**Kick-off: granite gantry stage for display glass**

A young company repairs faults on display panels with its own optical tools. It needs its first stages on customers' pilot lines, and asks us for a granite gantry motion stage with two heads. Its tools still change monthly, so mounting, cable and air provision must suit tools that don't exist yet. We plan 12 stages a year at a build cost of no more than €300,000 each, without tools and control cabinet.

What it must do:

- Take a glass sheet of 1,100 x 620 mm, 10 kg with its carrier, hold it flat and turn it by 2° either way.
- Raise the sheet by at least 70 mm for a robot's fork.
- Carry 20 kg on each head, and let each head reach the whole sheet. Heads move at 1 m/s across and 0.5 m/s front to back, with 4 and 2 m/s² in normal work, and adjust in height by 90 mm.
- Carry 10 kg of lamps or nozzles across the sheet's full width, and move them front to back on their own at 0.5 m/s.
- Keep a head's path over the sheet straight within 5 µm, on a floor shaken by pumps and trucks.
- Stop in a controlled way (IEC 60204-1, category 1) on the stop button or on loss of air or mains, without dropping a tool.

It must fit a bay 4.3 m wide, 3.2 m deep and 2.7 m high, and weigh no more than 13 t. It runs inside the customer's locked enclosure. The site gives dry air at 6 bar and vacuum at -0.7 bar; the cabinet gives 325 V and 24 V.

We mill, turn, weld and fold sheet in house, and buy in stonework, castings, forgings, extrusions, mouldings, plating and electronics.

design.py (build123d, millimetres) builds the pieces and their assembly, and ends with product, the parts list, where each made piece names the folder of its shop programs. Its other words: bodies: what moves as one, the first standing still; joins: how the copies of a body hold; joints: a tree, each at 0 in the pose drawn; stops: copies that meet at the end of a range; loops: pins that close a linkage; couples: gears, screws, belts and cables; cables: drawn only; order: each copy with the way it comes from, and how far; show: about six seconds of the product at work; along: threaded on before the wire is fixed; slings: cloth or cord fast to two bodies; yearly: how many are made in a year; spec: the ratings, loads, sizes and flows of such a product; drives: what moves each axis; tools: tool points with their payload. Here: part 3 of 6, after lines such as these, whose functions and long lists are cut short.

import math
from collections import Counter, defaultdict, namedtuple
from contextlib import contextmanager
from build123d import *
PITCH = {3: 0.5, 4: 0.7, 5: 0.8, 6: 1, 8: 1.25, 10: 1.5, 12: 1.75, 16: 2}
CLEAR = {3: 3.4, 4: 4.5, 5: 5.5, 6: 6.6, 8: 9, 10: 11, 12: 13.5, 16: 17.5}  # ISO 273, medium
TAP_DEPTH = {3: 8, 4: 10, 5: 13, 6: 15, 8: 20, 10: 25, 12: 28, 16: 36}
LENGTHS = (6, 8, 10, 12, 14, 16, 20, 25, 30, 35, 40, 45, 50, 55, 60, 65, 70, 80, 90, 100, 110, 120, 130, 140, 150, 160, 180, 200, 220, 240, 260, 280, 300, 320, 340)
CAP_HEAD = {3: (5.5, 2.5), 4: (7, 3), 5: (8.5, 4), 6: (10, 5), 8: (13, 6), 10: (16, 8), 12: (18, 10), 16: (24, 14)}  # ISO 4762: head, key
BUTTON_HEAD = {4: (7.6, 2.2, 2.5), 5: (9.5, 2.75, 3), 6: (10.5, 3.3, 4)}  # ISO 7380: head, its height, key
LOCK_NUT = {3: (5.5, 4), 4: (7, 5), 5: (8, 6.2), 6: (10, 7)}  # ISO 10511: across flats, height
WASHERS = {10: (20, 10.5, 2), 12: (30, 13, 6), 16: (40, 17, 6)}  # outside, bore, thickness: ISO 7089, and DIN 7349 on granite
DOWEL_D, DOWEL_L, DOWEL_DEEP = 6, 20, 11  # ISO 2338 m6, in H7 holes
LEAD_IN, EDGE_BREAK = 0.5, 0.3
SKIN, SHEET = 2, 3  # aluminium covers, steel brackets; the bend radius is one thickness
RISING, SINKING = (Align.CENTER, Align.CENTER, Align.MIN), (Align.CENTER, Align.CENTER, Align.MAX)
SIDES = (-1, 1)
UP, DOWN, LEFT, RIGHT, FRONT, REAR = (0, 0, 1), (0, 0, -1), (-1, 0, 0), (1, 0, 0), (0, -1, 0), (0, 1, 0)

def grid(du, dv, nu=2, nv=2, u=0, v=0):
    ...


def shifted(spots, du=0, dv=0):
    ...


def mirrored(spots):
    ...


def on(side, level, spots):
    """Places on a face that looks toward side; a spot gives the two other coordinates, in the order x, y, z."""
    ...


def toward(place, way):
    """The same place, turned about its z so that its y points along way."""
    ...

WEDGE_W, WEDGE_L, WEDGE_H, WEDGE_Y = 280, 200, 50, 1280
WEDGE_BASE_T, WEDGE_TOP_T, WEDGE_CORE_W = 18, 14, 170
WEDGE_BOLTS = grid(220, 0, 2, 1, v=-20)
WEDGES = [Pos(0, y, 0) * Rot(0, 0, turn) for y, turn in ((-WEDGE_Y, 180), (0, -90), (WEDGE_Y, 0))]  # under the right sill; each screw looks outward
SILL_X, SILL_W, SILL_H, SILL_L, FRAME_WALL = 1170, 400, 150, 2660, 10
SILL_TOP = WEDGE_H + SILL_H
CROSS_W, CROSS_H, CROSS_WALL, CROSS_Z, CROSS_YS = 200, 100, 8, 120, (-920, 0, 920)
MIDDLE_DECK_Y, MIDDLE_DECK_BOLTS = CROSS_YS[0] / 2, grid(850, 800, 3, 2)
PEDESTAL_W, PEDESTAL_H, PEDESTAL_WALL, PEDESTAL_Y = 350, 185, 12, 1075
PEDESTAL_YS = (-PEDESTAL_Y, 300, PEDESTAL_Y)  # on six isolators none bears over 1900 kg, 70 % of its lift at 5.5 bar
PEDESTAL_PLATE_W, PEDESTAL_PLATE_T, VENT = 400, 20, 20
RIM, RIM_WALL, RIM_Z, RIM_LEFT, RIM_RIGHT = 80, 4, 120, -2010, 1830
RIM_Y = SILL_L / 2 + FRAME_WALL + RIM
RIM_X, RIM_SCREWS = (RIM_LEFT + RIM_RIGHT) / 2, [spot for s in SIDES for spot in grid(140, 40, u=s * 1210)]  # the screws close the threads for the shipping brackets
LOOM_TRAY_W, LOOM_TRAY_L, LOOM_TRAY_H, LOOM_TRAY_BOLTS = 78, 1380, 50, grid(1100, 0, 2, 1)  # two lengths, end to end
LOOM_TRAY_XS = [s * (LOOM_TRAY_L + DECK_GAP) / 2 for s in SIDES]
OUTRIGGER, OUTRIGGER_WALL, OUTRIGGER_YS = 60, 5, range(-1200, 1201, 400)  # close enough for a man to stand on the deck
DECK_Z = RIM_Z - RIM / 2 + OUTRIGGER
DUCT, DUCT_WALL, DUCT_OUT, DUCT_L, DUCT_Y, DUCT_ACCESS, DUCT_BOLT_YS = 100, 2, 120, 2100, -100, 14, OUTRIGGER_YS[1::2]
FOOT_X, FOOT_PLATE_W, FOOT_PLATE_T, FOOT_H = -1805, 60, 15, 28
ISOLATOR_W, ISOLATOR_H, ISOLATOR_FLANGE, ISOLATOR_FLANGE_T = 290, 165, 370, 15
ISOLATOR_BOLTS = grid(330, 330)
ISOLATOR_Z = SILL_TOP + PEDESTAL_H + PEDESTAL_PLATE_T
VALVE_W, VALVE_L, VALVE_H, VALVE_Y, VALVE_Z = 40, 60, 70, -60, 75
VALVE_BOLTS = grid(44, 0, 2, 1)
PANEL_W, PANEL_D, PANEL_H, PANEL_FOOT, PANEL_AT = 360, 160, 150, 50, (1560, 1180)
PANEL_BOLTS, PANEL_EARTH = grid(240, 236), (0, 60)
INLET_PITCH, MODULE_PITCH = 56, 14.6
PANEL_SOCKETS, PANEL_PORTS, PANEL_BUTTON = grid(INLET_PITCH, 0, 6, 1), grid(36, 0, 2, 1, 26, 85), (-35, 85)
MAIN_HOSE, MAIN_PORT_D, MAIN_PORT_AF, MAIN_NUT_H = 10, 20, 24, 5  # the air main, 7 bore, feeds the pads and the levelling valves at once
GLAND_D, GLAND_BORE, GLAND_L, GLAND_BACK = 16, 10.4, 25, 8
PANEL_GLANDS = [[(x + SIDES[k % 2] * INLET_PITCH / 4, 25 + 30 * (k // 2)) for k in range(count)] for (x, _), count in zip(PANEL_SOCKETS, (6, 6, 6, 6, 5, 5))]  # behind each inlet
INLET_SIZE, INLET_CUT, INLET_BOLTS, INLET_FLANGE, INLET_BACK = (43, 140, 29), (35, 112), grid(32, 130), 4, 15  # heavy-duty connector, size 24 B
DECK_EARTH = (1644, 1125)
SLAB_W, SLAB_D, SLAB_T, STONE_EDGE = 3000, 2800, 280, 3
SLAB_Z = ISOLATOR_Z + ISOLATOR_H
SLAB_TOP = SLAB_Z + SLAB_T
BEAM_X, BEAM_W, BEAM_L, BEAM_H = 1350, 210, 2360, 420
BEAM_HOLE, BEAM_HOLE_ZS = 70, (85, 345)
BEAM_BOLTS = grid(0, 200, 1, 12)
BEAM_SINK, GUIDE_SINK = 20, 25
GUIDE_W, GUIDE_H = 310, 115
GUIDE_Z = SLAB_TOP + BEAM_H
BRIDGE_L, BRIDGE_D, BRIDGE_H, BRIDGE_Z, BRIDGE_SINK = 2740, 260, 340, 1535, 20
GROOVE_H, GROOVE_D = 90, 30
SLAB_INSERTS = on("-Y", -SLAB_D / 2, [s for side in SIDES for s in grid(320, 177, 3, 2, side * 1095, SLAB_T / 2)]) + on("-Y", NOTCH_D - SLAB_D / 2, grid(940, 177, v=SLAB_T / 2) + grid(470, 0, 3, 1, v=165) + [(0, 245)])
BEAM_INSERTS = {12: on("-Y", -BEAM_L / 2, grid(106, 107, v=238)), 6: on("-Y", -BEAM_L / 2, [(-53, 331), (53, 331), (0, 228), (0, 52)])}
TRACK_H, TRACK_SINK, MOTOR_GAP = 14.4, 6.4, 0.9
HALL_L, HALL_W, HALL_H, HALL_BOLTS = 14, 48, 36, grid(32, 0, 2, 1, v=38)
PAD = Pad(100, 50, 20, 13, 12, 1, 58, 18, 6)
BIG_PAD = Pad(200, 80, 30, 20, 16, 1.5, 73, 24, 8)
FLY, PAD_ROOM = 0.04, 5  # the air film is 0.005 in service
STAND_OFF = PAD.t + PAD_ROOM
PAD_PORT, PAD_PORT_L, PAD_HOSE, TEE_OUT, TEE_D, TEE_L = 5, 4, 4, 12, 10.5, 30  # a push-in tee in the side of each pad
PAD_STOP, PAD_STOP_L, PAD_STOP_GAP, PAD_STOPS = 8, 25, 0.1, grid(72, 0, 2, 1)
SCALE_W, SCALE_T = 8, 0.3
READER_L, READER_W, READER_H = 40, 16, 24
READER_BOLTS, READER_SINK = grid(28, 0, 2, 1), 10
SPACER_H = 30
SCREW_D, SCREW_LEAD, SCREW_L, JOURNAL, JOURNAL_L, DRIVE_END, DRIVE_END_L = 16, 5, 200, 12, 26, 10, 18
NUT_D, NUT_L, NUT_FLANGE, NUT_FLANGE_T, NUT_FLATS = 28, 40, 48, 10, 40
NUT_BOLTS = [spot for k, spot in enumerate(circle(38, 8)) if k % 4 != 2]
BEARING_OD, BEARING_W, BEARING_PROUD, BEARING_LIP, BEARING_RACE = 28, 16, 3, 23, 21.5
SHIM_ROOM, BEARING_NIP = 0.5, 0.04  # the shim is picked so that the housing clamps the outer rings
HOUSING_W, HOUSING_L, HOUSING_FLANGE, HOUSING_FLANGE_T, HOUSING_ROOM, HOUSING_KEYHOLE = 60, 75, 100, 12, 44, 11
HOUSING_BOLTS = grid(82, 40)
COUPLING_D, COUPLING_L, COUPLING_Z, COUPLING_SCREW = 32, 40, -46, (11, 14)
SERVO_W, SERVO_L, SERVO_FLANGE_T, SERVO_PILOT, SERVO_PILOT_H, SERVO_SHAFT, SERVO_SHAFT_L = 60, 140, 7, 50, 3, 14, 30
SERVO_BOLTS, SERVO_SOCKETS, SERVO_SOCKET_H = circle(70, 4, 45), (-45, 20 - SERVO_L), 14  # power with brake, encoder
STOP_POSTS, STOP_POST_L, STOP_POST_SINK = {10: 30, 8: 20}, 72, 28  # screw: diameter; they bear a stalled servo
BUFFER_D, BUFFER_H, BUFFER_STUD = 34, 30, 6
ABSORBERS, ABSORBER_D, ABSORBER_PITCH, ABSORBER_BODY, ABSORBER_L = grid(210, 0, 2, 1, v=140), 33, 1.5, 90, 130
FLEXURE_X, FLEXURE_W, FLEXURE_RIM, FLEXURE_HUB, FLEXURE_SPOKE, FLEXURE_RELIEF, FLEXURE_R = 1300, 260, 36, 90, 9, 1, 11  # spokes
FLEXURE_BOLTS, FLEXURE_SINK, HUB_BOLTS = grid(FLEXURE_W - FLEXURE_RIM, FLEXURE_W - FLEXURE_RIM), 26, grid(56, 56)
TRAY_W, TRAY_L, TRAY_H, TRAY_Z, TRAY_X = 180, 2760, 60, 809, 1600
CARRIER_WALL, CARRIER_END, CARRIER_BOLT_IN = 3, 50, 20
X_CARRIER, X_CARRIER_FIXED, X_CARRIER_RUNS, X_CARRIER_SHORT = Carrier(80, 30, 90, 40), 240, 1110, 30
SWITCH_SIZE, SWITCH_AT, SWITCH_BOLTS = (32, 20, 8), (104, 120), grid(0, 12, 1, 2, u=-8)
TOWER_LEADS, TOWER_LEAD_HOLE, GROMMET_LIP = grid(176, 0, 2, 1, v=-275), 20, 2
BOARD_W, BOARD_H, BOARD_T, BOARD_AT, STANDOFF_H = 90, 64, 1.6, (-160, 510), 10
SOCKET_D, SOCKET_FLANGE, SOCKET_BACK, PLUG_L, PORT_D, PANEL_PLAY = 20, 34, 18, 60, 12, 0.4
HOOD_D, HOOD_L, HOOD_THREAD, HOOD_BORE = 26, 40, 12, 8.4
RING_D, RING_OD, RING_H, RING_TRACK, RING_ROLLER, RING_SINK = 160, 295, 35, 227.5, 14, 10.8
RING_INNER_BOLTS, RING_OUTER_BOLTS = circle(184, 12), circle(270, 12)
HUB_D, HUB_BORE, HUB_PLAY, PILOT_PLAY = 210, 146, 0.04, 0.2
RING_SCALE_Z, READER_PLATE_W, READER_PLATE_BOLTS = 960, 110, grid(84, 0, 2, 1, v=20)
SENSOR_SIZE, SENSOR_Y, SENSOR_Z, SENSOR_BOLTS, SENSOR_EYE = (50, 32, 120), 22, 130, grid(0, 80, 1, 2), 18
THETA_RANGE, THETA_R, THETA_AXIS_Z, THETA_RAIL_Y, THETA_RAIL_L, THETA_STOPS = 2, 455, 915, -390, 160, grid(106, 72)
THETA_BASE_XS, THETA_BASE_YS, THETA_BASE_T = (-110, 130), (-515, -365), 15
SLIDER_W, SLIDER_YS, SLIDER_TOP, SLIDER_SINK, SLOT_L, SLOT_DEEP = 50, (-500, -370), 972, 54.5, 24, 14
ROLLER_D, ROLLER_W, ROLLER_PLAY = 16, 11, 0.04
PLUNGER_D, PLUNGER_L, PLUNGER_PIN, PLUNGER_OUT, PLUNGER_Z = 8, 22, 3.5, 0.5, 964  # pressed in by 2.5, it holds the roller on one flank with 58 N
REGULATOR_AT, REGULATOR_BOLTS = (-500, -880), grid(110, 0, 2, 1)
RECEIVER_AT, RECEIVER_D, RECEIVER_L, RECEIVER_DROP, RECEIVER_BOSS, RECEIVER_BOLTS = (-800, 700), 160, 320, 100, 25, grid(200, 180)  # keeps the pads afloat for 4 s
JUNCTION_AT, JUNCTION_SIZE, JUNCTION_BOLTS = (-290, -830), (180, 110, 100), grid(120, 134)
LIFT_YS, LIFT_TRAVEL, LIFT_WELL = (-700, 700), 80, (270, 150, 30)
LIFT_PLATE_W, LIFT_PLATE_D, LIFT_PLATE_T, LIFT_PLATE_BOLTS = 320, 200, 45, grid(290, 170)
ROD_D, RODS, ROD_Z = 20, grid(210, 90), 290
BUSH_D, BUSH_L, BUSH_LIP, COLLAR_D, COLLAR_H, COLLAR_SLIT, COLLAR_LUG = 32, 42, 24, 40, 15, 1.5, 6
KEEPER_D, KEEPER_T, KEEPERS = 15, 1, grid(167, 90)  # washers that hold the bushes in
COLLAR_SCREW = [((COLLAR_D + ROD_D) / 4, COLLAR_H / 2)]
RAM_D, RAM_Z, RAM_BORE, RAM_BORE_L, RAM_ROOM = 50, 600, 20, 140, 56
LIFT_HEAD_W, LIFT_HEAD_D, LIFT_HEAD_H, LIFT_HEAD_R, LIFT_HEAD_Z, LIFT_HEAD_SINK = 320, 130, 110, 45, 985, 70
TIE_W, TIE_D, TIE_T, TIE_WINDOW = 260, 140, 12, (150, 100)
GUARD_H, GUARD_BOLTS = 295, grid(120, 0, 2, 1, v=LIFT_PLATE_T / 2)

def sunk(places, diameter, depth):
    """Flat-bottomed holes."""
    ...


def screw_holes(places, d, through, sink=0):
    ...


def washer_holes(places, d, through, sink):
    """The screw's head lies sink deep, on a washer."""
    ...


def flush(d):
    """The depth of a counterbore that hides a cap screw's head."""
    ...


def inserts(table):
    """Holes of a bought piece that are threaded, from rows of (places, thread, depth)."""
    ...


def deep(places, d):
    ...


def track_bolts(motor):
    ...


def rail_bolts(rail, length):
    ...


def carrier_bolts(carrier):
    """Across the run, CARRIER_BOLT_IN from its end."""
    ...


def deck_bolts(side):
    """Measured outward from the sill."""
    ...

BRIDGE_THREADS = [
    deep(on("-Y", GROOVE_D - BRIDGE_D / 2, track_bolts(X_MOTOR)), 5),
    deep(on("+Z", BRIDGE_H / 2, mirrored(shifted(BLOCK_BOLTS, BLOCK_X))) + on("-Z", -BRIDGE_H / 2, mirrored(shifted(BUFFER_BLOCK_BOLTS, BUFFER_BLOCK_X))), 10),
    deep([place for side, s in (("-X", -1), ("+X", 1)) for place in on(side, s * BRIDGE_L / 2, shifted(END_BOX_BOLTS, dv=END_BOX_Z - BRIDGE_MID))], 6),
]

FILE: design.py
def make_bridge():
    with BuildPart() as bridge:
        with BuildSketch(Plane.YZ) as section:
            Rectangle(BRIDGE_D, BRIDGE_H)
            chamfer(section.vertices(), STONE_EDGE)
            with Locations((-BRIDGE_D / 2, 0)):
                Rectangle(2 * GROOVE_D, GROOVE_H, mode=Mode.SUBTRACT)
        extrude(amount=BRIDGE_L / 2, both=True)
        washer_holes(on("+Z", BRIDGE_H / 2, mirrored(shifted(HUB_BOLTS, FLEXURE_X))), 12, BRIDGE_H, BRIDGE_SINK)
        inserts(BRIDGE_THREADS)
    return bridge.part


# ================================================================ Bought: fasteners
def make_cap_screw(d, length):
    head, key = CAP_HEAD[d]
    with BuildPart() as screw:
        Cylinder(d / 2, length, align=SINKING)
        Cylinder(head / 2, d, align=RISING)
        with BuildSketch(Plane.XY.offset(d)):
            RegularPolygon(key / 2, 6, major_radius=False)
        extrude(amount=-0.55 * d, mode=Mode.SUBTRACT)
    return screw.part


def make_button_screw(d, length):
    head, height, key = BUTTON_HEAD[d]
    with BuildPart() as screw:
        Cylinder(d / 2, length, align=SINKING)
        Cone(head / 2, 0.65 * key, height, align=RISING)
        with BuildSketch(Plane.XY.offset(height)):
            RegularPolygon(key / 2, 6, major_radius=False)
        extrude(amount=-0.6 * height, mode=Mode.SUBTRACT)
    return screw.part


def make_set_screw(d, length):
    with BuildPart() as screw:
        Cylinder(d / 2, length, align=SINKING)
        chamfer(screw.edges().filter_by(GeomType.CIRCLE).sort_by(Axis.Z)[0], PITCH[d])
        with BuildSketch():
            RegularPolygon(d / 4, 6, major_radius=False)
        extrude(amount=-d / 2, mode=Mode.SUBTRACT)
    return screw.part


def make_nut(d, across, height):
    with BuildPart() as nut:
        with BuildSketch():
            RegularPolygon(across / 2, 6, major_radius=False)
            Circle(d / 2, mode=Mode.SUBTRACT)
        extrude(amount=height)
    return nut.part


def make_lock_nut(d):
    across, height = LOCK_NUT[d]
    with BuildPart() as nut:
        add(make_nut(d, across, 0.75 * height))
        add(make_ring(0.93 * across, d, height))
    return nut.part


def make_ring(outside, inside, height):
    with BuildPart() as ring:
        with BuildSketch():
            Circle(outside / 2)
            Circle(inside / 2, mode=Mode.SUBTRACT)
        extrude(amount=height)
    return ring.part


def make_dowel():
    with BuildPart() as pin:
        Cylinder(DOWEL_D / 2, DOWEL_L, align=RISING)
        chamfer(pin.edges().filter_by(GeomType.CIRCLE), 0.6)
    return pin.part


def make_standoff():
    with BuildPart() as standoff:
        with BuildSketch():
            RegularPolygon(2.75, 6, major_radius=False)
        extrude(amount=STANDOFF_H)
        Cylinder(1.5, 6, align=SINKING)
        sunk(on("+Z", STANDOFF_H, [(0, 0)]), 3, 6)
    return standoff.part


# ================================================================ Bought: feet and isolators
def make_wedge_mount():
    """Its adjusting screw looks toward +y. Only its top plate is screwed to the sill: the heads lie beside the wedge, and rise with that plate."""
    with BuildPart() as mount:
        Box(WEDGE_W, WEDGE_L, WEDGE_BASE_T, align=RISING)
        Box(WEDGE_CORE_W, WEDGE_L - 12, WEDGE_H, align=RISING)
        with Locations((0, 0, WEDGE_H)):
            Box(WEDGE_W, WEDGE_L, WEDGE_TOP_T, align=SINKING)
        with BuildSketch(Plane.XZ.offset(-WEDGE_L / 2 + 6)):
            with Locations((0, WEDGE_H / 2 + 2)):
                RegularPolygon(15, 6, major_radius=False)
        extrude(amount=-30)
        screw_holes(on("-Z", 0, WEDGE_BOLTS), 10, WEDGE_H, WEDGE_BASE_T)
    return mount.part


def make_foot_stud():
    with BuildPart() as stud:
        Cylinder(6, 50, align=RISING)
        with BuildSketch():
            RegularPolygon(8.5, 6, major_radius=False)
        extrude(amount=-7)
        with Locations((0, 0, 11 - FOOT_H)):
            Sphere(8)
            Cylinder(4.6, FOOT_H - 18, align=RISING)
    return stud.part


def make_foot_base():
    with BuildPart() as base:
        with BuildSketch(Plane.XZ):
            Polygon((0, -FOOT_H), (25, -FOOT_H), (25, 4 - FOOT_H), (13.6, 11.6 - FOOT_H), (11.5, 14.8 - FOOT_H), (0, 14.8 - FOOT_H), align=None)
        revolve(axis=Axis.Z)
        with Locations((0, 0, 11 - FOOT_H)):
            Sphere(8.1, mode=Mode.SUBTRACT)
    return base.part


ISOLATOR_THREADS = [deep(on("-X", -ISOLATOR_W / 2, shifted(VALVE_BOLTS, s * VALVE_Y, VALVE_Z)), 5) for s in SIDES]


def make_isolator():
    """An air chamber, a rolling diaphragm and a piston; the valve's side looks toward -x."""
    with BuildPart() as isolator:
        with BuildSketch():
            RectangleRounded(ISOLATOR_FLANGE, ISOLATOR_FLANGE, 10)
        extrude(amount=ISOLATOR_FLANGE_T)
        with BuildSketch():
            RectangleRounded(ISOLATOR_W, ISOLATOR_W, 40)
        extrude(amount=ISOLATOR_H - 25)
        Cylinder(ISOLATOR_W / 2 - 35, ISOLATOR_H - 15, align=RISING)
        with Locations((0, 0, ISOLATOR_H)):
            Cylinder(ISOLATOR_W / 2 - 15, 15, align=SINKING)
        screw_holes(on("+Z", ISOLATOR_FLANGE_T, ISOLATOR_BOLTS), 12, ISOLATOR_FLANGE_T)
        inserts(ISOLATOR_THREADS)
    return isolator.part


def make_levelling_valve():
    """On the isolator's wall, x = 0; its lever's plunger feels the slab."""
    with BuildPart() as valve:
        Box(VALVE_W, VALVE_L, VALVE_H, align=(Align.MAX, Align.CENTER, Align.CENTER))
        fillet(valve.edges().filter_by(Axis.X), 4)
        with Locations((-VALVE_W / 2, -15, VALVE_H / 2)):
            Box(12, VALVE_L + 30, 8, align=RISING)
        with Locations((-VALVE_W / 2, -VALVE_L / 2 - 20, VALVE_H / 2)):
            Cylinder(4, ISOLATOR_H - VALVE_Z - VALVE_H / 2, align=RISING)
        screw_holes(on("-X", -VALVE_W, VALVE_BOLTS), 5, VALVE_W)
    return valve.part


def make_regulator():
    """Filter, mist separator and regulator with a pressure switch, hanging from their bracket."""
    with BuildPart() as unit:
        Box(140, 50, 4, align=SINKING)
        Box(80, 6, 40, align=SINKING)
        with Locations((0, 0, -40)):
            Box(90, 56, 50, align=SINKING)
        with Locations(*[(x, 0, -90) for x in (-23, 23)]):
            Cylinder(21, 100, align=SINKING)
        fillet(unit.edges().filter_by(GeomType.CIRCLE).group_by(Axis.Z)[0], 12)
        with Locations((0, -34, -65)):
            Box(32, 12, 32)
        screw_holes(on("-Z", -4, REGULATOR_BOLTS), 6, 4)
    return unit.part


def make_air_receiver():
    """Hangs from two straps on z = 0; the check valve looks toward -y, the outlet toward +y."""
    with BuildPart() as tank:
        with BuildSketch(Plane.XZ):
            with Locations((0, -RECEIVER_DROP)):
                Circle(RECEIVER_D / 2)
        extrude(amount=RECEIVER_L / 2, both=True)
        fillet(tank.edges().filter_by(GeomType.CIRCLE), RECEIVER_D / 3)
        with Locations((0, 0, -RECEIVER_DROP)):
            Cylinder(12, RECEIVER_L + 2 * RECEIVER_BOSS, rotation=(90, 0, 0))
        with Locations(*[(0, y) for x, y in RECEIVER_BOLTS if x > 0]):
            Box(2 * RECEIVER_BOLTS[-1][0] + 30, 30, 4, align=SINKING)
            Box(60, 30, RECEIVER_DROP / 2, align=SINKING)
        screw_holes(on("-Z", -4, RECEIVER_BOLTS), 8, 4)
    return tank.part


def make_junction_box():
    w, d, h = JUNCTION_SIZE
    with BuildPart() as box:
        with BuildSketch():
            RectangleRounded(w, d, 8)
        extrude(amount=-h)
        with BuildSketch():
            RectangleRounded(w - 30, d + 44, 6)
        extrude(amount=-4)
        screw_holes(on("-Z", -4, JUNCTION_BOLTS), 6, 4)
    return box.part


# ================================================================ Bought: motors, bearings and scales
def make_track(motor):
    """Magnet modules end to end along x, under a stainless cover."""
    with BuildPart() as track:
        Box(motor.modules * motor.module_l, motor.track_w, TRACK_H, align=RISING)
        with Locations(*[(x, 0, TRACK_H) for x, _ in grid(motor.module_l, 0, motor.modules - 1, 1)]):
            Box(1, motor.track_w, 1, align=SINKING, mode=Mode.SUBTRACT)
        screw_holes(on("+Z", TRACK_H, track_bolts(motor)), 5, TRACK_H, TRACK_SINK)
    return track.part

def coil_threads(motor):
    return [deep(on("+Z", motor.stack, motor.bolts), 6), deep(on("+X", motor.coil_l / 2, HALL_BOLTS), 3)]


def make_coil(motor):
    with BuildPart() as coil:
        with Locations((0, 0, motor.stack)):
            Box(motor.coil_l, motor.coil_w, motor.stack - TRACK_H - MOTOR_GAP, align=SINKING)
        chamfer(coil.edges().filter_by(Axis.Z), 3)
        inserts(coil_threads(motor))
    return coil.part


def make_hall_module():
    with BuildPart() as module:
        with Locations((0, 0, TRACK_H + 2 * MOTOR_GAP)):
            Box(HALL_L, HALL_W, HALL_H, align=(Align.MIN, Align.CENTER, Align.MIN))
        screw_holes(on("+X", HALL_L, HALL_BOLTS), 3, HALL_L)
    return module.part


def rail_section(rail, play):
    w, n, h = rail.w / 2 + play, rail.waist / 2 + play, rail.h
    with BuildSketch() as section:
        with BuildLine():
            Polyline((0, -play), (w, -play), (w, h * 0.45), (n, h * 0.58), (n, h * 0.68), (w, h * 0.8), (w, h * 0.95 + play), (w - h * 0.05, h + play), (0, h + play), close=True)
        make_face()
        mirror(about=Plane.YZ)
    return section.sketch


def make_rail(rail, length):
    with BuildPart() as bar:
        with BuildSketch(Plane.YZ):
            add(rail_section(rail, 0))
        extrude(amount=length / 2, both=True)
        sunk(on("+Z", rail.h, rail_bolts(rail, length)), CLEAR[rail.screw], rail.h)
        sunk(on("+Z", rail.h, rail_bolts(rail, length)), rail.head, rail.sink)
    return bar.part


def block_threads(rail):
    return [(on("+Z", rail.height, rail.holes), rail.screw, rail.deep)]


def make_rail_block(rail):
    with BuildPart() as block:
        with Locations((0, 0, rail.gap)):
            Box(rail.steel_l, rail.block_w, rail.height - rail.gap, align=RISING)
            Box(rail.block_l, rail.block_w * 0.97, (rail.height - rail.gap) * 0.95, align=RISING)  # end caps with wipers
        with BuildSketch(Plane.YZ):
            add(rail_section(rail, 0.15))
        extrude(amount=rail.block_l / 2, both=True, mode=Mode.SUBTRACT)
        inserts(block_threads(rail))
    return block.part


def pad_port(pad):
    return on("+Y", pad.w / 2, [(0, pad.t / 2)])


def make_air_pad(pad):
    """The stone lies on z = 0; the air goes in at the side that looks toward +y."""
    with BuildPart() as bearing:
        with BuildSketch(Plane.XY.offset(FLY)):
            RectangleRounded(pad.l, pad.w, 6)
        extrude(amount=pad.t - FLY)
        with Locations((0, 0, pad.t - pad.ball / 4)):
            Sphere(pad.ball / 2, mode=Mode.SUBTRACT)
        sunk(pad_port(pad), PAD_PORT, PAD_PORT_L + 2)
    return bearing.part


def make_pad_tee():
    """Its branch is screwed in on z = 0; the hose runs along x."""
    with BuildPart() as tee:
        Cylinder(PAD_PORT / 2, PAD_PORT_L, align=SINKING)
        with BuildSketch():
            RegularPolygon(4, 6, major_radius=False)
        extrude(amount=4)
        Cylinder(3.5, TEE_OUT, align=RISING)
        with Locations((0, 0, TEE_OUT)):
            Cylinder(TEE_D / 2, TEE_L, rotation=(0, 90, 0))
        sunk(on("+X", TEE_L / 2, [(0, TEE_OUT)]), PAD_HOSE + 0.2, TEE_L)
        sunk(on("+Z", TEE_OUT, [(0, 0)]), 2, TEE_OUT + PAD_PORT_L)
    return tee.part


def make_ball_stud(pad):
    with BuildPart() as stud:
        with Locations((0, 0, pad.t - pad.ball / 4)):
            Sphere(pad.ball / 2)
            Cylinder(pad.ball / 4, pad.ball, align=RISING)
        with Locations((0, 0, pad.t + PAD_ROOM - 1)):
            Cylinder(pad.stud / 2, pad.stud_l - pad.t - PAD_ROOM + 1, align=RISING)
        with BuildSketch(Plane.XY.offset(pad.stud_l)):
            RegularPolygon(pad.stud / 4, 6, major_radius=False)
        extrude(amount=-5, mode=Mode.SUBTRACT)
    return stud.part


def make_scale(length):
    with BuildPart() as tape:
        Box(length, SCALE_W, SCALE_T, align=RISING)
    return tape.part


READER_THREADS = [deep(on("+Z", STAND_OFF, READER_BOLTS), 3)]


def make_read_head():
    """Its scale lies on z = 0."""
    with BuildPart() as head:
        with Locations((0, 0, STAND_OFF)):
            Box(READER_L, READER_W, READER_H, align=SINKING)
        chamfer(head.edges().filter_by(Axis.Z), 1.5)
        inserts(READER_THREADS)
    return head.part


def make_proximity_switch():
    with BuildPart() as switch:
        Box(*SWITCH_SIZE, align=RISING)
        screw_holes(on("+Z", SWITCH_SIZE[2], SWITCH_BOLTS), 3, SWITCH_SIZE[2], flush(3))
    return switch.part


def make_sheet_sensor():
    with BuildPart() as sensor:
        Box(*SENSOR_SIZE)
        fillet(sensor.edges().filter_by(Axis.Y), 6)
        sunk(on("+Z", SENSOR_SIZE[2] / 2, [(0, 0)]), SENSOR_EYE, 1)
        screw_holes(on("+X", SENSOR_SIZE[0] / 2, SENSOR_BOLTS), 4, SENSOR_SIZE[0])
    return sensor.part


def make_shock_absorber():
    """Its adjusting knob sits on z = 0; rod and striker point to -z."""
    with BuildPart() as absorber:
        with BuildSketch(Plane.XZ):
            Polygon((0, 24), (22, 24), (26, 20), (26, 0), (ABSORBER_D / 2, 0), (ABSORBER_D / 2, -ABSORBER_BODY), (5, -ABSORBER_BODY), (5, 12 - ABSORBER_L), (12.5, 12 - ABSORBER_L), (12.5, -ABSORBER_L), (0, -ABSORBER_L), align=None)
        revolve(axis=Axis.Z)
    return absorber.part


def make_buffer():
    with BuildPart() as buffer:
        Cylinder(BUFFER_D / 2, BUFFER_H, align=RISING)
        fillet(buffer.edges().filter_by(GeomType.CIRCLE), 5)
        sunk(on("+Z", BUFFER_H, [(0, 0)]), BUFFER_D / 2, BUFFER_H - 8)
        Cylinder(BUFFER_STUD / 2, BUFFER_STUD, align=SINKING)
    return buffer.part


COLLAR_THREADS = [(on("+Y", -COLLAR_SLIT / 2, COLLAR_SCREW), 6, 9)]


def make_shaft_collar():
    with BuildPart() as collar:
        add(make_ring(COLLAR_D, ROD_D, COLLAR_H))
        Box(COLLAR_D, COLLAR_SLIT, COLLAR_H, align=(Align.MIN, Align.CENTER, Align.MIN), mode=Mode.SUBTRACT)
        sunk(on("+Y", COLLAR_D / 2, COLLAR_SCREW), 10.5, COLLAR_D / 2 - COLLAR_LUG)
        screw_holes(on("+Y", COLLAR_LUG, COLLAR_SCREW), 6, COLLAR_LUG)
        sunk(on("+Y", 0, COLLAR_SCREW), 6, COLLAR_D / 2)
    return collar.part


def make_ball_screw():
    with BuildPart() as screw:
        with Locations((0, 0, BEARING_PROUD)):
            Cylinder(SCREW_D / 2, SCREW_L, align=RISING)
            Cylinder(JOURNAL / 2, JOURNAL_L, align=SINKING)
            Cylinder(DRIVE_END / 2, JOURNAL_L + DRIVE_END_L, align=SINKING)
        ends = screw.edges().filter_by(GeomType.CIRCLE).sort_by(Axis.Z)
        chamfer([ends[0], ends[-1]], LEAD_IN)
    return screw.part


def make_ball_nut():
    """Its flange seats on z = 0, its body rises."""
    with BuildPart() as nut:
        Cylinder(NUT_FLANGE / 2, NUT_FLANGE_T, align=SINKING)
        Box(NUT_FLANGE, NUT_FLATS, NUT_FLANGE_T, align=SINKING, mode=Mode.INTERSECT)
        screw_holes(on("+Z", 0, NUT_BOLTS), 5, NUT_FLANGE_T)
        Cylinder(NUT_D / 2, NUT_L, align=RISING)
        chamfer(nut.edges().filter_by(GeomType.CIRCLE).sort_by(Axis.Z)[-1], 0.8)
        Hole(SCREW_D / 2 + 0.2)
    return nut.part


def make_coupling():
    across, along = COUPLING_SCREW
    with BuildPart() as coupling:
        Cylinder(COUPLING_D / 2, COUPLING_L)
        with BuildSketch(Plane.XY.offset(-7), Plane.XY.offset(-1), Plane.XY.offset(5)):  # the folds of the bellows
            Circle(COUPLING_D / 2)
            Circle(COUPLING_D / 2 - 4, mode=Mode.SUBTRACT)
        extrude(amount=2, mode=Mode.SUBTRACT)
        sunk(on("+Z", COUPLING_L / 2, [(0, 0)]), DRIVE_END, COUPLING_L)
        sunk(on("-Z", -COUPLING_L / 2, [(0, 0)]), SERVO_SHAFT, COUPLING_L / 2 + 2)
        sunk(on("+Y", COUPLING_D / 2, grid(0, 2 * along, 1, 2, across)), 7, 9)  # clamp screws
        with Locations((COUPLING_D / 2, 0, along), (COUPLING_D / 2, 0, -along)):
            Box(COUPLING_D, 1, COUPLING_L - 2 * along, mode=Mode.SUBTRACT)
    return coupling.part


def make_servo():
    """Its flange lies on z = 0, its two sockets look toward +y."""
    with BuildPart() as servo:
        with BuildSketch():
            RectangleRounded(SERVO_W, SERVO_W, 4)
        extrude(amount=-SERVO_FLANGE_T)
        with BuildSketch():
            Rectangle(SERVO_W, SERVO_W)
            with GridLocations(SERVO_W, SERVO_W, 2, 2):
                RectangleRounded(23, 23, 5, mode=Mode.SUBTRACT)
        extrude(amount=-SERVO_L)
        Cylinder(SERVO_PILOT / 2, SERVO_PILOT_H, align=RISING)
        with Locations(*[(0, SERVO_W / 2, z) for z in SERVO_SOCKETS]):
            Box(24, SERVO_SOCKET_H, 24, align=(Align.CENTER, Align.MIN, Align.CENTER))
        screw_holes(on("+Z", 0, SERVO_BOLTS), 5, SERVO_FLANGE_T)
        sunk(on("+Z", SERVO_PILOT_H, [(0, 0)]), SERVO_SHAFT + 0.1, 30)
    return servo.part


def make_servo_shaft():
    with BuildPart() as shaft:
        with Locations((0, 0, SERVO_SHAFT_L)):
            Cylinder(SERVO_SHAFT / 2, SERVO_SHAFT_L + 26, align=SINKING)
        chamfer(shaft.edges().filter_by(GeomType.CIRCLE).sort_by(Axis.Z)[-1], LEAD_IN)
    return shaft.part


def make_outer_ring():
    p, h, c = RING_TRACK / 2 + 0.25, RING_ROLLER * 0.707, RING_H / 2
    with BuildPart() as ring:
        with BuildSketch(Plane.XZ):
            Polygon((p, 0), (RING_OD / 2, 0), (RING_OD / 2, RING_H), (p, RING_H), (p, c + h), (p + h, c), (p, c - h), align=None)
        revolve(axis=Axis.Z)
        sunk(on("+Z", RING_H, RING_OUTER_BOLTS), CLEAR[10], RING_H)
        sunk(on("+Z", RING_H, RING_OUTER_BOLTS), 17.5, RING_SINK)
    return ring.part


RING_THREADS = [(on("+Z", RING_H, RING_INNER_BOLTS), 10, RING_H)]


def make_inner_ring():
    p, h, c = RING_TRACK / 2, RING_ROLLER * 0.707, RING_H / 2
    with BuildPart() as ring:
        with BuildSketch(Plane.XZ):
            Polygon((RING_D / 2, 0), (p - 0.25, 0), (p - 0.25, c - h), (p, c - h), (p + h, c), (p, c + h), (p - 0.25, c + h), (p - 0.25, RING_H), (RING_D / 2, RING_H), align=None)
        revolve(axis=Axis.Z)
        inserts(RING_THREADS)
    return ring.part


def make_spring_plunger():
    """As fitted: the tip of its pin lies on z = 0."""
    with BuildPart() as plunger:
        Cylinder(PLUNGER_PIN / 2, PLUNGER_OUT, align=RISING)
        with Locations((0, 0, PLUNGER_OUT)):
            Cylinder(PLUNGER_D / 2, PLUNGER_L, align=RISING)
        with BuildSketch(Plane.XY.offset(PLUNGER_OUT + PLUNGER_L)):
            RegularPolygon(1.25, 6, major_radius=False)
        extrude(amount=-2.5, mode=Mode.SUBTRACT)
    return plunger.part


def make_cam_follower():
    with BuildPart() as follower:
        Cylinder(3, 12, align=SINKING)
        Cylinder(5.5, 1, align=RISING)
        with Locations((0, 0, 1)):
            Cylinder(ROLLER_D / 2, ROLLER_W, align=RISING)
        with BuildSketch(Plane.XY.offset(1 + ROLLER_W)):
            RegularPolygon(1.5, 6, major_radius=False)
        extrude(amount=-3, mode=Mode.SUBTRACT)
    return follower.part


# ================================================================ Bought: carriers, sockets and switches
def u_band(carrier, half, lower, upper):
    """A carrier seen from its side: half to each side of its middle line. The bend lies at x < 0."""
    centre = carrier.radius + carrier.h / 2
    with BuildSketch() as band:
        with Locations((0, centre)):
            Circle(carrier.radius + half)
            Circle(carrier.radius - half, mode=Mode.SUBTRACT)
            Rectangle(2 * centre, 4 * centre, align=(Align.MIN, Align.CENTER), mode=Mode.SUBTRACT)
        for length, z in ((lower, centre - carrier.radius), (upper, centre + carrier.radius)):
            with Locations((0, z)):
                Rectangle(length, 2 * half, align=(Align.MIN, Align.CENTER))
    return band.sketch


def make_carrier(carrier, lower, upper):
    """Side links and cross bars; it lies on z = 0."""
    centre, inside = carrier.radius + carrier.h / 2, carrier.w / 2 - CARRIER_WALL
    count = round(math.pi * carrier.radius / carrier.pitch)
    links = [Location((0, centre), 180 * k / count) * Location((0, carrier.radius)) for k in range(count + 1)]
    for length, z, turn in ((lower, centre - carrier.radius, 180), (upper, centre + carrier.radius, 0)):
        links += [Location((k * carrier.pitch, z), turn) for k in range(1, int((length - CARRIER_END) / carrier.pitch - 0.4) + 1)]
    with BuildPart() as chain:
        with BuildSketch(Plane.XZ):
            add(u_band(carrier, carrier.h / 2, lower, upper))
            with Locations(*[link * Location((0, carrier.h / 2)) for link in links]):
                Rectangle(3, carrier.h, mode=Mode.SUBTRACT)
        extrude(amount=carrier.w / 2, both=True)
        with BuildSketch(Plane.XZ):
            add(u_band(carrier, carrier.h / 2 - CARRIER_WALL, lower, upper))
            with Locations(*links):
                Rectangle(carrier.pitch / 2, carrier.h + 4)
            with Locations((lower, CARRIER_WALL), (upper, 2 * carrier.radius + CARRIER_WALL)):  # the end links are open on top
                Rectangle(CARRIER_END, carrier.h, align=(Align.MAX, Align.MIN))
        extrude(amount=inside, both=True, mode=Mode.SUBTRACT)
        for length, z in ((lower, 0), (upper, 2 * carrier.radius)):
            screw_holes(on("+Z", z + CARRIER_WALL, shifted(carrier_bolts(carrier), length - CARRIER_BOLT_IN)), 5, CARRIER_WALL)
    return chain.part


def x_runs(x):
    """The lower and the upper run of the carrier of a head that stands at x."""
    apart = abs(x) + X_CARRIER_SHORT - X_CARRIER_FIXED
    return (X_CARRIER_RUNS + apart) / 2, (X_CARRIER_RUNS - apart) / 2


def make_inlet():
    w, length, h = INLET_SIZE
    with BuildPart() as inlet:
        with BuildSketch():
            RectangleRounded(w, length, 4)
        extrude(amount=INLET_FLANGE)
        with BuildSketch():
            RectangleRounded(w, length - 20, 4)
        extrude(amount=h)
        Box(INLET_CUT[0] - 3, INLET_CUT[1] - 3, INLET_BACK, align=SINKING)
        with BuildSketch(Plane.XY.offset(h)):
            RectangleRounded(*INLET_CUT, 2)
            with GridLocations(0, MODULE_PITCH, 1, 6):  # the modules
                Rectangle(INLET_CUT[0] - 3, 14, mode=Mode.SUBTRACT)
        extrude(amount=-h / 2, mode=Mode.SUBTRACT)
        screw_holes(on("+Z", INLET_FLANGE, INLET_BOLTS), 4, INLET_FLANGE)
    return inlet.part


def make_socket():
    with BuildPart() as socket:
        with BuildSketch():
            RectangleRounded(SOCKET_FLANGE, SOCKET_FLANGE, 4)
        extrude(amount=3)
        Cylinder(SOCKET_D / 2, SOCKET_BACK, align=SINKING)
        Cylinder(11.5, 18, align=RISING)
        sunk(on("+Z", 18, [(0, 0)]), 18, 12)
    return socket.part


def make_socket_cap():
    with BuildPart() as cap:
        with Locations((0, 0, 8)):
            Cylinder(14, 14, align=RISING)
            Cylinder(11.5, 10, align=RISING, mode=Mode.SUBTRACT)
    return cap.part


def make_socket_plug():
    with BuildPart() as plug:
        with BuildSketch(Plane.XZ):
            Polygon((11.5, 8), (14, 8), (14, 26), (12, 26), (12, PLUG_L - 12), (8, PLUG_L), (0, PLUG_L), (0, 18), (11.5, 18), align=None)
        revolve(axis=Axis.Z)
    return plug.part


def make_socket_hood():
    """Screws onto a socket's back, z = 0, covers its contacts and clamps the cable."""
    r = HOOD_D / 2
    with BuildPart() as hood:
        with BuildSketch(Plane.XZ):
            Polygon((SOCKET_D / 2, 0), (r, 0), (r, -28), (8, -32), (8, -HOOD_L), (HOOD_BORE / 2, -HOOD_L), (HOOD_BORE / 2, -26), (SOCKET_D / 2, -26), align=None)
        revolve(axis=Axis.Z)
    return hood.part


def make_gland():
    with BuildPart() as gland:
        Cylinder(GLAND_D / 2, GLAND_BACK, align=SINKING)
        Cylinder(7.6, GLAND_L, align=RISING)
        with BuildSketch():
            RegularPolygon(9.5, 6, major_radius=False)
        extrude(amount=3.5)
        with BuildSketch(Plane.XY.offset(5.5)):  # the cap nut
            RegularPolygon(9.5, 6, major_radius=False)
        extrude(amount=14)
        Hole(GLAND_BORE / 2)
    return gland.part


def make_air_port(d=PORT_D, across=17, hose=6):
    with BuildPart() as port:
        with BuildSketch():
            RegularPolygon(across / 2, 6, major_radius=False)
        extrude(amount=5)
        Cylinder(d / 2, SOCKET_BACK, align=SINKING)
        Cylinder(hose / 2 + 4, 12, align=RISING)
        Hole(hose / 2)
    return port.part


def make_grommet():
    r, lip = TOWER_LEAD_HOLE / 2, GROMMET_LIP
    with BuildPart() as grommet:
        with BuildSketch(Plane.XZ):
            Polygon((r - 3, -SKIN - lip), (r + lip, -SKIN - lip), (r + lip, -SKIN), (r, -SKIN), (r, 0), (r + lip / 2, 0), (r - 1, lip), (r - 3, lip), align=None)
        revolve(axis=Axis.Z)
    return grommet.part


def make_edge_trim(hole, t):
    """Lines a window in sheet that lies under z = 0."""
    with BuildPart() as trim:
        for level, lip, height in ((0, 3, 1.5), (-t, 0, t), (-t - 1.5, 1, 1.5)):
            with BuildSketch(Plane.XY.offset(level)):
                RectangleRounded(hole[0] + 2 * lip, hole[1] + 2 * lip, hole[2] + lip)
                RectangleRounded(hole[0] - 4, hole[1] - 4, hole[2] - 2, mode=Mode.SUBTRACT)
            extrude(amount=height)
    return trim.part


def make_port_plug():
    with BuildPart() as plug:
        Cylinder(3, 12, align=RISING)
        with Locations((0, 0, 12)):
            Cylinder(10, 6, align=RISING)
        fillet(plug.edges().filter_by(GeomType.CIRCLE).sort_by(Axis.Z)[-1], 2)
    return plug.part


def make_vacuum_fitting():
    with BuildPart() as fitting:
        Cylinder(3, 5, align=SINKING)
        with BuildSketch():
            RegularPolygon(6, 6, major_radius=False)
        extrude(amount=4)
        Cylinder(5.9, 19, align=RISING)
        Hole(1.5)
        sunk(on("+Z", 19, [(0, 0)]), 6, 14)
    return fitting.part


def make_stop_button():
    with BuildPart() as button:
        Cylinder(14.75, 11, align=RISING)
        Cylinder(9, 20, align=RISING)
        with Locations((0, 0, 20)):
            Cylinder(20, 19, align=RISING)
        fillet(button.edges().filter_by(GeomType.CIRCLE).sort_by(Axis.Z)[-1], 9)
        Cylinder(11, 13, align=SINKING)
    return button.part


def make_stop_contacts():
    with BuildPart() as contacts:
        with Locations((0, 0, -SKIN)):
            Cylinder(14.5, 17, align=SINKING)
            Box(20, 38, 45, align=SINKING)
            Cylinder(11, 13 - SKIN, align=SINKING, mode=Mode.SUBTRACT)
    return contacts.part


# ================================================================ Where the copies stand, what they move with, and the order in which they go in
QUARTER, HALF, OVER = Rot(0, 0, 90), Rot(0, 0, 180), Rot(180, 0, 0)
HANDS = {-1: HALF, 1: Location()}  # a left copy is the right one turned about
places, bodies, screws = defaultdict(list), defaultdict(list), {}
joins, groups, steps = [], [], []
benches = [steps]


def within(frame, spots):
    return [frame * spot for spot in spots]


def heading(frame, way):
    return [round(v) for v in (frame * Pos(*way)).position - frame.position]


def put(name, body, spots):
    """Notes where copies stand and what they move with, and gives their names."""
    copies = [f"{name}-{len(places[name]) + k + 1}" for k in range(len(spots))]
    places[name] += spots
    bodies[body] += copies
    return copies


def bring(copies, way, travel):
    benches[-1].append({"put": copies, "from": list(way), "travel": travel})


def fit(name, body, spots, travel, way=UP):
    """Each copy comes from way, in its own frame. A unit has a name and a body for each of its parts."""
    parts = [put(n, b, spots) for n, b in zip(name, body)] if isinstance(name, tuple) else [put(name, body, spots)]
    batches = defaultdict(list)
    for spot, *copies in zip(spots, *parts):
        batches[tuple(heading(spot, way))] += copies
    for direction, copies in batches.items():
        bring(copies, direction, travel)
    return parts if isinstance(name, tuple) else parts[0]


def bolt(d, body, spots, grip, room=None, sink=0, button=False, washer=False):
    """The longest stock screw that fits the room in its thread; a spot lies under the head, and the grip includes a washer."""
    if washer:
        fit(f"M{d} washer", body, [spot * Pos(0, 0, -WASHERS[d][2]) for spot in spots], sink + 15)
    length = max(n for n in LENGTHS if n <= grip + (room or TAP_DEPTH[d] - 1.5 * PITCH[d]))
    name = f"M{d}x{length} {'button' if button else 'cap'} screw"
    screws[name] = (d, length, button)
    return fit(name, body, spots, length + sink + 5)


def bolt_through(d, body, frame, side, face, spots, thickness, sink=0, **more):
    """Screws in a piece's holes, which begin at face and pass through thickness."""
    level = face - sink if side[0] == "+" else face + sink
    return bolt(d, body, within(frame, on(side, level, spots)), thickness - sink, sink=sink, **more)


def bolt_and_nut(d, body, spots, grip, sink=0, button=False):
    """Through sheet, which is too thin to tap."""
    bolt(d, body, spots, grip, LOCK_NUT[d][1] + 4, sink, button)
    fit(f"M{d} lock nut", body, [spot * Pos(0, 0, -grip) * OVER for spot in spots], 50)


def join(kind, these, those):
    joins.extend([a, b, kind] for a, b in zip(these, those * len(these) if len(those) == 1 else those))


@contextmanager
def aside(name, way, travel):
    """What is fitted within is built on the bench, and then brought in as one."""
    benches.append([])
    yield
    groups.append({"group": name, "steps": benches.pop()})
    bring([f"@{name}"], way, travel)


# ---------------------------------------------------------------- What repeats
def fit_sockets(body, spots, plugged=False):
    """A spare one has a cap; one that is in use has a plug, and a hood on its back."""
    fit("Socket", body, spots, 25)
    fit("Socket nut", body, [spot * Pos(0, 0, -SKIN - 3) for spot in spots], 20, DOWN)
    fit("Socket plug" if plugged else "Socket cap", body, spots, 15)
    if plugged:
        fit("Socket hood", body, [spot * Pos(0, 0, HOOD_THREAD - SOCKET_BACK) for spot in spots], 15, DOWN)


def fit_earth_stud(body, spots, sheet):
    """The coat is masked round its hole."""
    bolt_and_nut(5, body, spots, sheet)


def fit_dowels(body, spots, piece):
    """A spot lies on the joint's face. They are driven into the copy of piece that went in last."""
    join("press", fit("Dowel", body, [spot * Pos(0, 0, -DOWEL_L / 2) for spot in spots], DOWEL_L), [f"{piece}-{len(places[piece])}"])


def fit_ports(body, spots, plugged=True):
    ports = fit("Air port", body, spots, 25)
    fit("Port nut", body, [spot * Pos(0, 0, -SKIN - 2.8) for spot in spots], 20, DOWN)
    if plugged:
        join("press", fit("Port plug", body, spots, 15), ports)  # the port's collet grips the plug


def fit_pads(size, body, spots, face, sprung=False):
    """The studs are screwed in from the stone's side, and locked on the face that lies so far from the stone. A pad's tee looks along its spot's y."""
    with aside(f"pads from tee {len(places['Pad tee']) + 1}", heading(spots[0], DOWN), BIG_PAD.stud_l):
        fit((f"{size} air pad", f"{size} ball stud"), (body, body), spots, 20)
        fit("Pad tee", body, [spot * pad_port({"Small": PAD, "Large": BIG_PAD}[size])[0] for spot in spots], 10)
    fit(f"{size} stud nut", body, [spot * Pos(0, 0, face) for spot in spots], 20)
    if sprung:
        fit("Pad stop screw", body, [spot * stop for spot in spots for stop in on("+Z", PAD.t + PAD_STOP_GAP + PAD_STOP_L, PAD_STOPS)], PAD_STOP_L + 10)


def fit_track(name, motor, body, frame):
    track, = fit(name, body, [frame], 50)
    bolt_through(5, body, frame, "+Z", TRACK_H, track_bolts(motor), TRACK_H, TRACK_SINK)
    return track


def fit_coil(name, motor, body, frame, plate, travel=None, way=DOWN):
    coil, = fit(name, body, [frame], travel or motor.stack, way)
    bolt_through(6, body, frame, "+Z", motor.stack + plate, motor.bolts, plate, flush(6))
    return coil


def fit_rail(name, rail, length, body, frame):
    fit(name, body, [frame], 30)
    bolt_through(rail.screw, body, frame, "+Z", rail.h, rail_bolts(rail, length), rail.h, rail.sink)


def fit_reader(body, frame, plate, sink, spacer=False):
    if spacer:
        fit("Reader spacer", body, [frame * Pos(0, 0, STAND_OFF)], 20, DOWN)
    fit("Read head", body, [frame], 20, DOWN)
    bolt_through(3, body, frame, "+Z", STAND_OFF + SPACER_H * spacer + plate, READER_BOLTS, SPACER_H * spacer + plate, sink)


def fit_stop_posts(name, screw, body, spots, plate):
    fit(name, body, spots, STOP_POST_L)
    bolt(screw, body, [spot * Pos(0, 0, STOP_POST_L - STOP_POST_SINK) for spot in spots], STOP_POST_L - STOP_POST_SINK, plate - 1, STOP_POST_SINK)


def fit_carrier(name, carrier, runs, frame, fixed, moving, way, travel, rooms=(0, 0)):
    """rooms: the thread under each end; without one, the screws take nuts."""
    copy, = fit(name, fixed, [frame], travel, way)
    for body, run, z, room in zip((fixed, moving), runs, (0, 2 * carrier.radius), rooms):
        spots = within(frame, on("+Z", z + CARRIER_WALL, shifted(carrier_bolts(carrier), run - CARRIER_BOLT_IN)))
        if room:
            bolt(5, body, spots, CARRIER_WALL, room, TRAY_H)
        else:
            bolt_and_nut(5, body, spots, CARRIER_WALL + SHEET, TRAY_H)
    slings.append([copy, fixed, moving])


def fit_ball_screw(name, body, module, nut):
    """The nut goes into its seat with the screw in it."""
    screw_sets[name] = put("Ball screw", name, [module]) + put("Ball nut", body, [nut])
    bring(screw_sets[name], heading(nut, DOWN), SCREW_L)
    bolt_through(5, body, nut, "-Z", -NUT_FLANGE_T, NUT_BOLTS, NUT_FLANGE_T)


def fit_servo(name, body, module):
    """Shim, bearing pair, nut, housing, coupling and servo go over the drive end of the screw called name; the nut is tightened in the open."""
    seat, motor = BEARING_W - BEARING_PROUD, module * Pos(0, 0, -HOUSING_L)
    fit("Bearing shim", body, [module * Pos(0, 0, BEARING_PROUD - BEARING_NIP)], 50, DOWN)
    fit(("Screw bearing outer", "Screw bearing inner"), (body, name), [module * Pos(0, 0, -seat)], 50, DOWN)
    fit("Bearing nut", name, [module * Pos(0, 0, -seat - PAD.nut_h)], 40, DOWN)
    fit("Drive housing", body, [module], 50, DOWN)
    bolt_through(6, body, module, "-Z", -HOUSING_FLANGE_T, HOUSING_BOLTS, HOUSING_FLANGE_T)
    coupling = fit("Coupling", name, [module * Pos(0, 0, COUPLING_Z)], HOUSING_L, DOWN)
    servo, shaft = fit(("Servo", "Servo shaft"), (body, name), [motor], 40, DOWN)
    bolt_through(5, body, motor, "-Z", -SERVO_FLANGE_T, SERVO_BOLTS, SERVO_FLANGE_T)
    join("clamp", screw_sets[name][:1] + shaft, coupling)
    motors[name] = servo + shaft


slings, screw_sets, motors, buffers = [], {}, {}, {}


# ---------------------------------------------------------------- Floor frame; MIG fillet welds, painted afterwards
def weld_frame():
    z = WEDGE_H + SILL_H / 2
    feet = [(s * SILL_X, y) for s in SIDES for y in PEDESTAL_YS]
    sills = fit("Sill", "base", [Pos(s * SILL_X, 0, z) * HANDS[s] for s in SIDES], SILL_H)
    for tube in fit("Cross tube", "base", [Pos(0, y, CROSS_Z) for y in CROSS_YS], SILL_H):
        join("weld", sills, [tube])
    caps = fit("Sill cap", "base", [Pos(s * SILL_X, t * SILL_L / 2, z) * HANDS[-t] for s in SIDES for t in SIDES], 20, FRONT)
    pedestals = fit("Pedestal", "base", on("+Z", SILL_TOP + PEDESTAL_H / 2, feet), 20)
    join("weld", caps + pedestals, [sill for row in (SIDES, PEDESTAL_YS) for sill in sills for _ in row])
    join("weld", fit("Pedestal plate", "base", on("+Z", SILL_TOP + PEDESTAL_H, feet), 20), pedestals)
    rims = [fit(name, "base", [Pos(RIM_X, t * (RIM_Y - RIM / 2), RIM_Z) * HANDS[-t]], 20, FRONT)[0] for t, name in zip(SIDES, ("Long rim", "Rear rim"))]
    join("weld", caps, rims * 2)
    for s, sill, name, x in zip(SIDES, sills, ("Left outrigger", "Right outrigger"), (RIM_LEFT, RIM_RIGHT)):
        outriggers = fit(name, "base", [Pos(s * (SILL_X + SILL_W / 2), y, DECK_Z - OUTRIGGER / 2) * HANDS[s] for y in OUTRIGGER_YS], 20, RIGHT)
        side = fit("Side rim", "base", [Pos(x - s * RIM / 2, 0, RIM_Z) * HANDS[s] * QUARTER], RIM + 10, FRONT)
        join("weld", outriggers, [sill])
        join("weld", outriggers + rims, side)
    join("weld", fit("Foot plate", "base", on("+Z", RIM_Z - RIM / 2 - FOOT_PLATE_T, [(FOOT_X, t * (RIM_Y - RIM / 2)) for t in SIDES]), 20, DOWN), rims)


def fit_floor():
    with aside("floor frame", UP, 10):
        weld_frame()
        feet = [(FOOT_X, t * (RIM_Y - RIM / 2)) for t in SIDES]
        fit("Foot nut", "base", on("-Z", RIM_Z - RIM / 2 - FOOT_PLATE_T, feet), 10)
        fit(("Foot stud", "Foot base"), ("base", "base"), on("+Z", FOOT_H, feet), 30, DOWN)
        mounts = [Pos(s * SILL_X, 0, 0) * HANDS[s] * wedge for s in SIDES for wedge in WEDGES]
        fit("Wedge mount", "base", mounts, 20, DOWN)
        bolt(10, "base", [spot for mount in mounts for spot in within(mount, on("-Z", WEDGE_H - WEDGE_TOP_T, WEDGE_BOLTS))], WEDGE_TOP_T, 15, WEDGE_H - WEDGE_TOP_T)
    bolt(6, "base", on("-Y", -RIM_Y, shifted(RIM_SCREWS, dv=RIM_Z)), 0, 2 * RIM_WALL)
    for name, frame, t, spots in (("Middle deck", Pos(0, MIDDLE_DECK_Y, CROSS_Z + CROSS_H / 2), SHEET, MIDDLE_DECK_BOLTS),
                                  *[("Loom tray", Pos(RIM_X + x, LOOM_Y, RIM_Z + RIM / 2), SKIN, LOOM_TRAY_BOLTS) for x in LOOM_TRAY_XS]):
        fit(name, "base", [frame], LOOM_TRAY_H)
        bolt_through(5, "base", frame, "+Z", t, spots, t, room=9, button=True)
    for s, name in zip(SIDES, ("Left deck", "Right deck")):
        frame = Pos(s * (SILL_X + SILL_W / 2), 0, DECK_Z)
        fit(name, "base", [frame], 50)
        bolt_through(5, "base", frame, "+Z", SHEET, [(s * x, y) for x in deck_bolts(s) for y in OUTRIGGER_YS], SHEET, room=7, button=True)
        fit("Duct", "base", [frame * Pos(s * DUCT_OUT, DUCT_Y, SHEET + DUCT / 2)], 20)
        bolt(5, "base", within(frame, on("+Z", SHEET + DUCT_WALL, [(s * DUCT_OUT, y) for y in DUCT_BOLT_YS])), SHEET + DUCT_WALL, 7, DUCT, True)
    fit_earth_stud("base", on("+Z", DECK_Z + SHEET, [DECK_EARTH]), SHEET)
    with aside("connector panel", UP, 20):
        fit("Connector panel", "base", [PANEL], 20)
        inlets = within(PANEL, on("+Z", PANEL_H, PANEL_SOCKETS))
        fit("Inlet", "base", inlets, INLET_BACK + 5)
        bolt_and_nut(4, "base", [spot for inlet in inlets for spot in within(inlet, on("+Z", INLET_FLANGE, INLET_BOLTS))], INLET_FLANGE + SKIN, INLET_SIZE[2])
        glands = within(PANEL, on("+Y", PANEL_D / 2, sum(PANEL_GLANDS, [])))
        fit("Cable gland", "base", glands, GLAND_BACK + 5)
        fit("Gland nut", "base", [gland * Pos(0, 0, -SKIN - 3) for gland in glands], GLAND_BACK + 5, DOWN)
        fit_earth_stud("base", within(PANEL, on("-Y", -PANEL_D / 2, [PANEL_EARTH])), SKIN)
        air, vacuum = within(PANEL, on("+X", PANEL_W / 2, PANEL_PORTS))
        fit("Main air port", "base", [air], 25)
        fit("Main port nut", "base", [air * Pos(0, 0, -SKIN - MAIN_NUT_H)], 20, DOWN)
        fit_ports("base", [vacuum], plugged=False)
        fit("Stop button", "base", [STOP_BUTTON], 20)
        fit("Stop contacts", "base", [STOP_BUTTON], 20, DOWN)
    bolt_and_nut(5, "base", within(PANEL, on("+Z", SKIN, PANEL_BOLTS)), SKIN + SHEET, button=True)
    isolators = fit("Isolator", "base", ISOLATORS, 20)
    bolt(12, "base", [spot for frame in ISOLATORS for spot in within(frame, on("+Z", ISOLATOR_FLANGE_T, ISOLATOR_BOLTS))], ISOLATOR_FLANGE_T, PEDESTAL_PLATE_T - PITCH[12])  # the pedestal's wall lies under these threads
    fit("Levelling valve", "base", VALVES, 20, LEFT)  # each front isolator shares one with the middle one behind it, and the rear pair the third, so that the slab stands on three points
    bolt(5, "base", [spot for valve in VALVES for spot in within(valve, on("-X", -VALVE_W, VALVE_BOLTS))], VALVE_W)
    return isolators


PANEL, LOOM_Y = Pos(*PANEL_AT, DECK_Z + SHEET), RIM_Y - RIM / 2
STOP_BUTTON = PANEL * toward(on("+X", PANEL_W / 2, [PANEL_BUTTON])[0], UP)
ISOLATORS = [Pos(s * SILL_X, y, ISOLATOR_Z) * HANDS[s] for y in PEDESTAL_YS for s in SIDES]
VALVES = [frame * Pos(-ISOLATOR_W / 2, VALVE_Y, VALVE_Z) for frame in (*ISOLATORS[:2], ISOLATORS[-1])]


# ---------------------------------------------------------------- Stone, with what hangs under it
LIFT_SCREWS = ("front lift screw", "rear lift screw")
LIFT_MODULES = [Pos(0, y, SLAB_Z - LIFT_PLATE_T) for y in LIFT_YS]


def fit_lift_plate(name, frame):
    fit(name, "base", [frame], 20)
    fit("Ball bush", "base", within(frame, on("+Z", 0, RODS)), BUSH_L + 5, DOWN)
    fit("Keeper washer", "base", within(frame, on("-Z", 0, KEEPERS)), 10)
    bolt(5, "base", within(frame, on("-Z", -KEEPER_T, KEEPERS)), KEEPER_T, button=True)

def fit_stone():
    slab = Pos(0, 0, SLAB_Z)
    stone = fit("Slab", "base", [slab], 20)
    join("glue", fit("Large insert", "base", within(slab, SLAB_INSERTS), 45), stone)  # epoxy
    for s in SIDES:
        frame = Pos(s * BEAM_X, 0, SLAB_TOP)
        beam = fit("Side beam", "base", [frame], 20)
        for d, name in ((12, "Large insert"), (6, "Small insert")):
            join("glue", fit(name, "base", within(frame, BEAM_INSERTS[d]), 45), beam)
        fit("Bar nut", "base", within(frame, on("+Z", BEAM_HOLE_ZS[0], BEAM_BOLTS) + on("-Z", BEAM_HOLE_ZS[1], BEAM_BOLTS)), BEAM_W + 5, RIGHT)
        bolt_through(16, "base", frame, "-Z", -SLAB_T, BEAM_BOLTS, SLAB_T + BEAM_HOLE_ZS[0] - BEAM_HOLE / 2, BEAM_SINK, room=BEAM_HOLE - 20, washer=True)
        fit("Guide", "base", [Pos(s * BEAM_X, 0, GUIDE_Z)], 20)
        bolt_through(16, "base", frame, "+Z", BEAM_H + GUIDE_H, BEAM_BOLTS, GUIDE_H + BEAM_H - BEAM_HOLE_ZS[1] - BEAM_HOLE / 2, GUIDE_SINK, room=BEAM_HOLE / 2, washer=True)
    for y, name, module in zip(LIFT_YS, LIFT_SCREWS, LIFT_MODULES):
        plate, ram = Pos(0, y, SLAB_Z) * OVER, Pos(0, y, RAM_Z)
        with aside(f"{name} drive", DOWN, LIFT_HEAD_Z - SLAB_Z + 10):
            fit_lift_plate("Lift drive plate", plate)
            with aside(f"{name} and ram", UP, 100):
                fit("Lift ram", "lift", [ram], 20)
                fit_ball_screw(name, "lift", module, ram)
            fit_servo(name, "base", module)
        bolt_through(10, "base", plate, "+Z", LIFT_PLATE_T, LIFT_PLATE_BOLTS, LIFT_PLATE_T, flush(10))
    for name, at, spots, d in (("Air regulator", REGULATOR_AT, REGULATOR_BOLTS, 6), ("Air receiver", RECEIVER_AT, RECEIVER_BOLTS, 8), ("Junction box", JUNCTION_AT, JUNCTION_BOLTS, 6)):
        fit(name, "base", [Pos(*at, SLAB_Z)], 20, DOWN)
        bolt_through(d, "base", Pos(*at, SLAB_Z), "-Z", -4, spots, 4)


# ---------------------------------------------------------------- Pin lift and table
THETA_BASE = Pos(0, -THETA_R, SLAB_TOP)
THETA_MODULE, THETA_NUT = (on("-X", x, [(-THETA_R, THETA_AXIS_Z)])[0] * Rot(0, 0, -90) for x in (THETA_BASE_XS[1], SLIDER_W / 2))
RING_READER = on("+Y", HUB_D / 2, [(0, RING_SCALE_Z)])[0]


def fit_collars(rods, y, z):
    """Hard stops on two rods that stand across from each other."""
    spots = [Pos(u, y + v, z) * HANDS[s] for s, (u, v) in zip(SIDES, RODS[::3])]
    join("clamp", fit("Shaft collar", "lift", spots, z - ROD_Z + COLLAR_H + 5, DOWN), rods[::3])
    bolt(6, "lift", [spot * on("+Y", COLLAR_LUG, COLLAR_SCREW)[0] for spot in spots], COLLAR_LUG, 9)


def fit_lifts():
    """The guide plate lies loose until the rods stand in both rows of bushes and have lined it up; its screws stand clear of the head."""
    for s, y in zip(SIDES, LIFT_YS):
        plate, head, tie, guard = Pos(0, y, SLAB_TOP), Pos(0, y, LIFT_HEAD_Z), Pos(0, y, ROD_Z - TIE_T), Pos(0, y, SLAB_Z) * HANDS[-s]
        with aside(f"lift guide at {y}", UP, LIFT_HEAD_Z - SLAB_TOP + 10):
            fit_lift_plate("Lift guide plate", plate)
        with aside(f"lift head at {y}", UP, LIFT_HEAD_Z - ROD_Z + 10):
            fit("Lift head", "lift", [head], 20)
            rods = fit("Lift rod", "lift", on("+Z", ROD_Z, shifted(RODS, dv=y)), 20, DOWN)
            bolt_through(8, "lift", head, "+Z", LIFT_HEAD_H, RODS, LIFT_HEAD_H, LIFT_HEAD_SINK)
            fit_collars(rods, y, SLAB_TOP + LIFT_PLATE_T)
        bolt_through(10, "base", plate, "+Z", LIFT_PLATE_T, LIFT_PLATE_BOLTS, LIFT_PLATE_T, flush(10))
        fit_collars(rods, y, SLAB_Z - LIFT_PLATE_T - LIFT_TRAVEL - COLLAR_H)
        bolt_through(12, "lift", head, "+Z", LIFT_HEAD_H, [(0, 0)], LIFT_HEAD_H, LIFT_HEAD_SINK)
        fit("Lift tie", "lift", [tie], 20, DOWN)
        bolt_through(8, "lift", tie, "-Z", 0, RODS, TIE_T)
        fit("Lift guard", "base", [guard], LIFT_PLATE_D + 10, REAR)
        for side, x in (("-X", -1), ("+X", 1)):
            bolt_through(5, "base", guard, side, x * (LIFT_PLATE_W / 2 + SKIN), [(v, -z) for v, z in GUARD_BOLTS], SKIN, button=True)
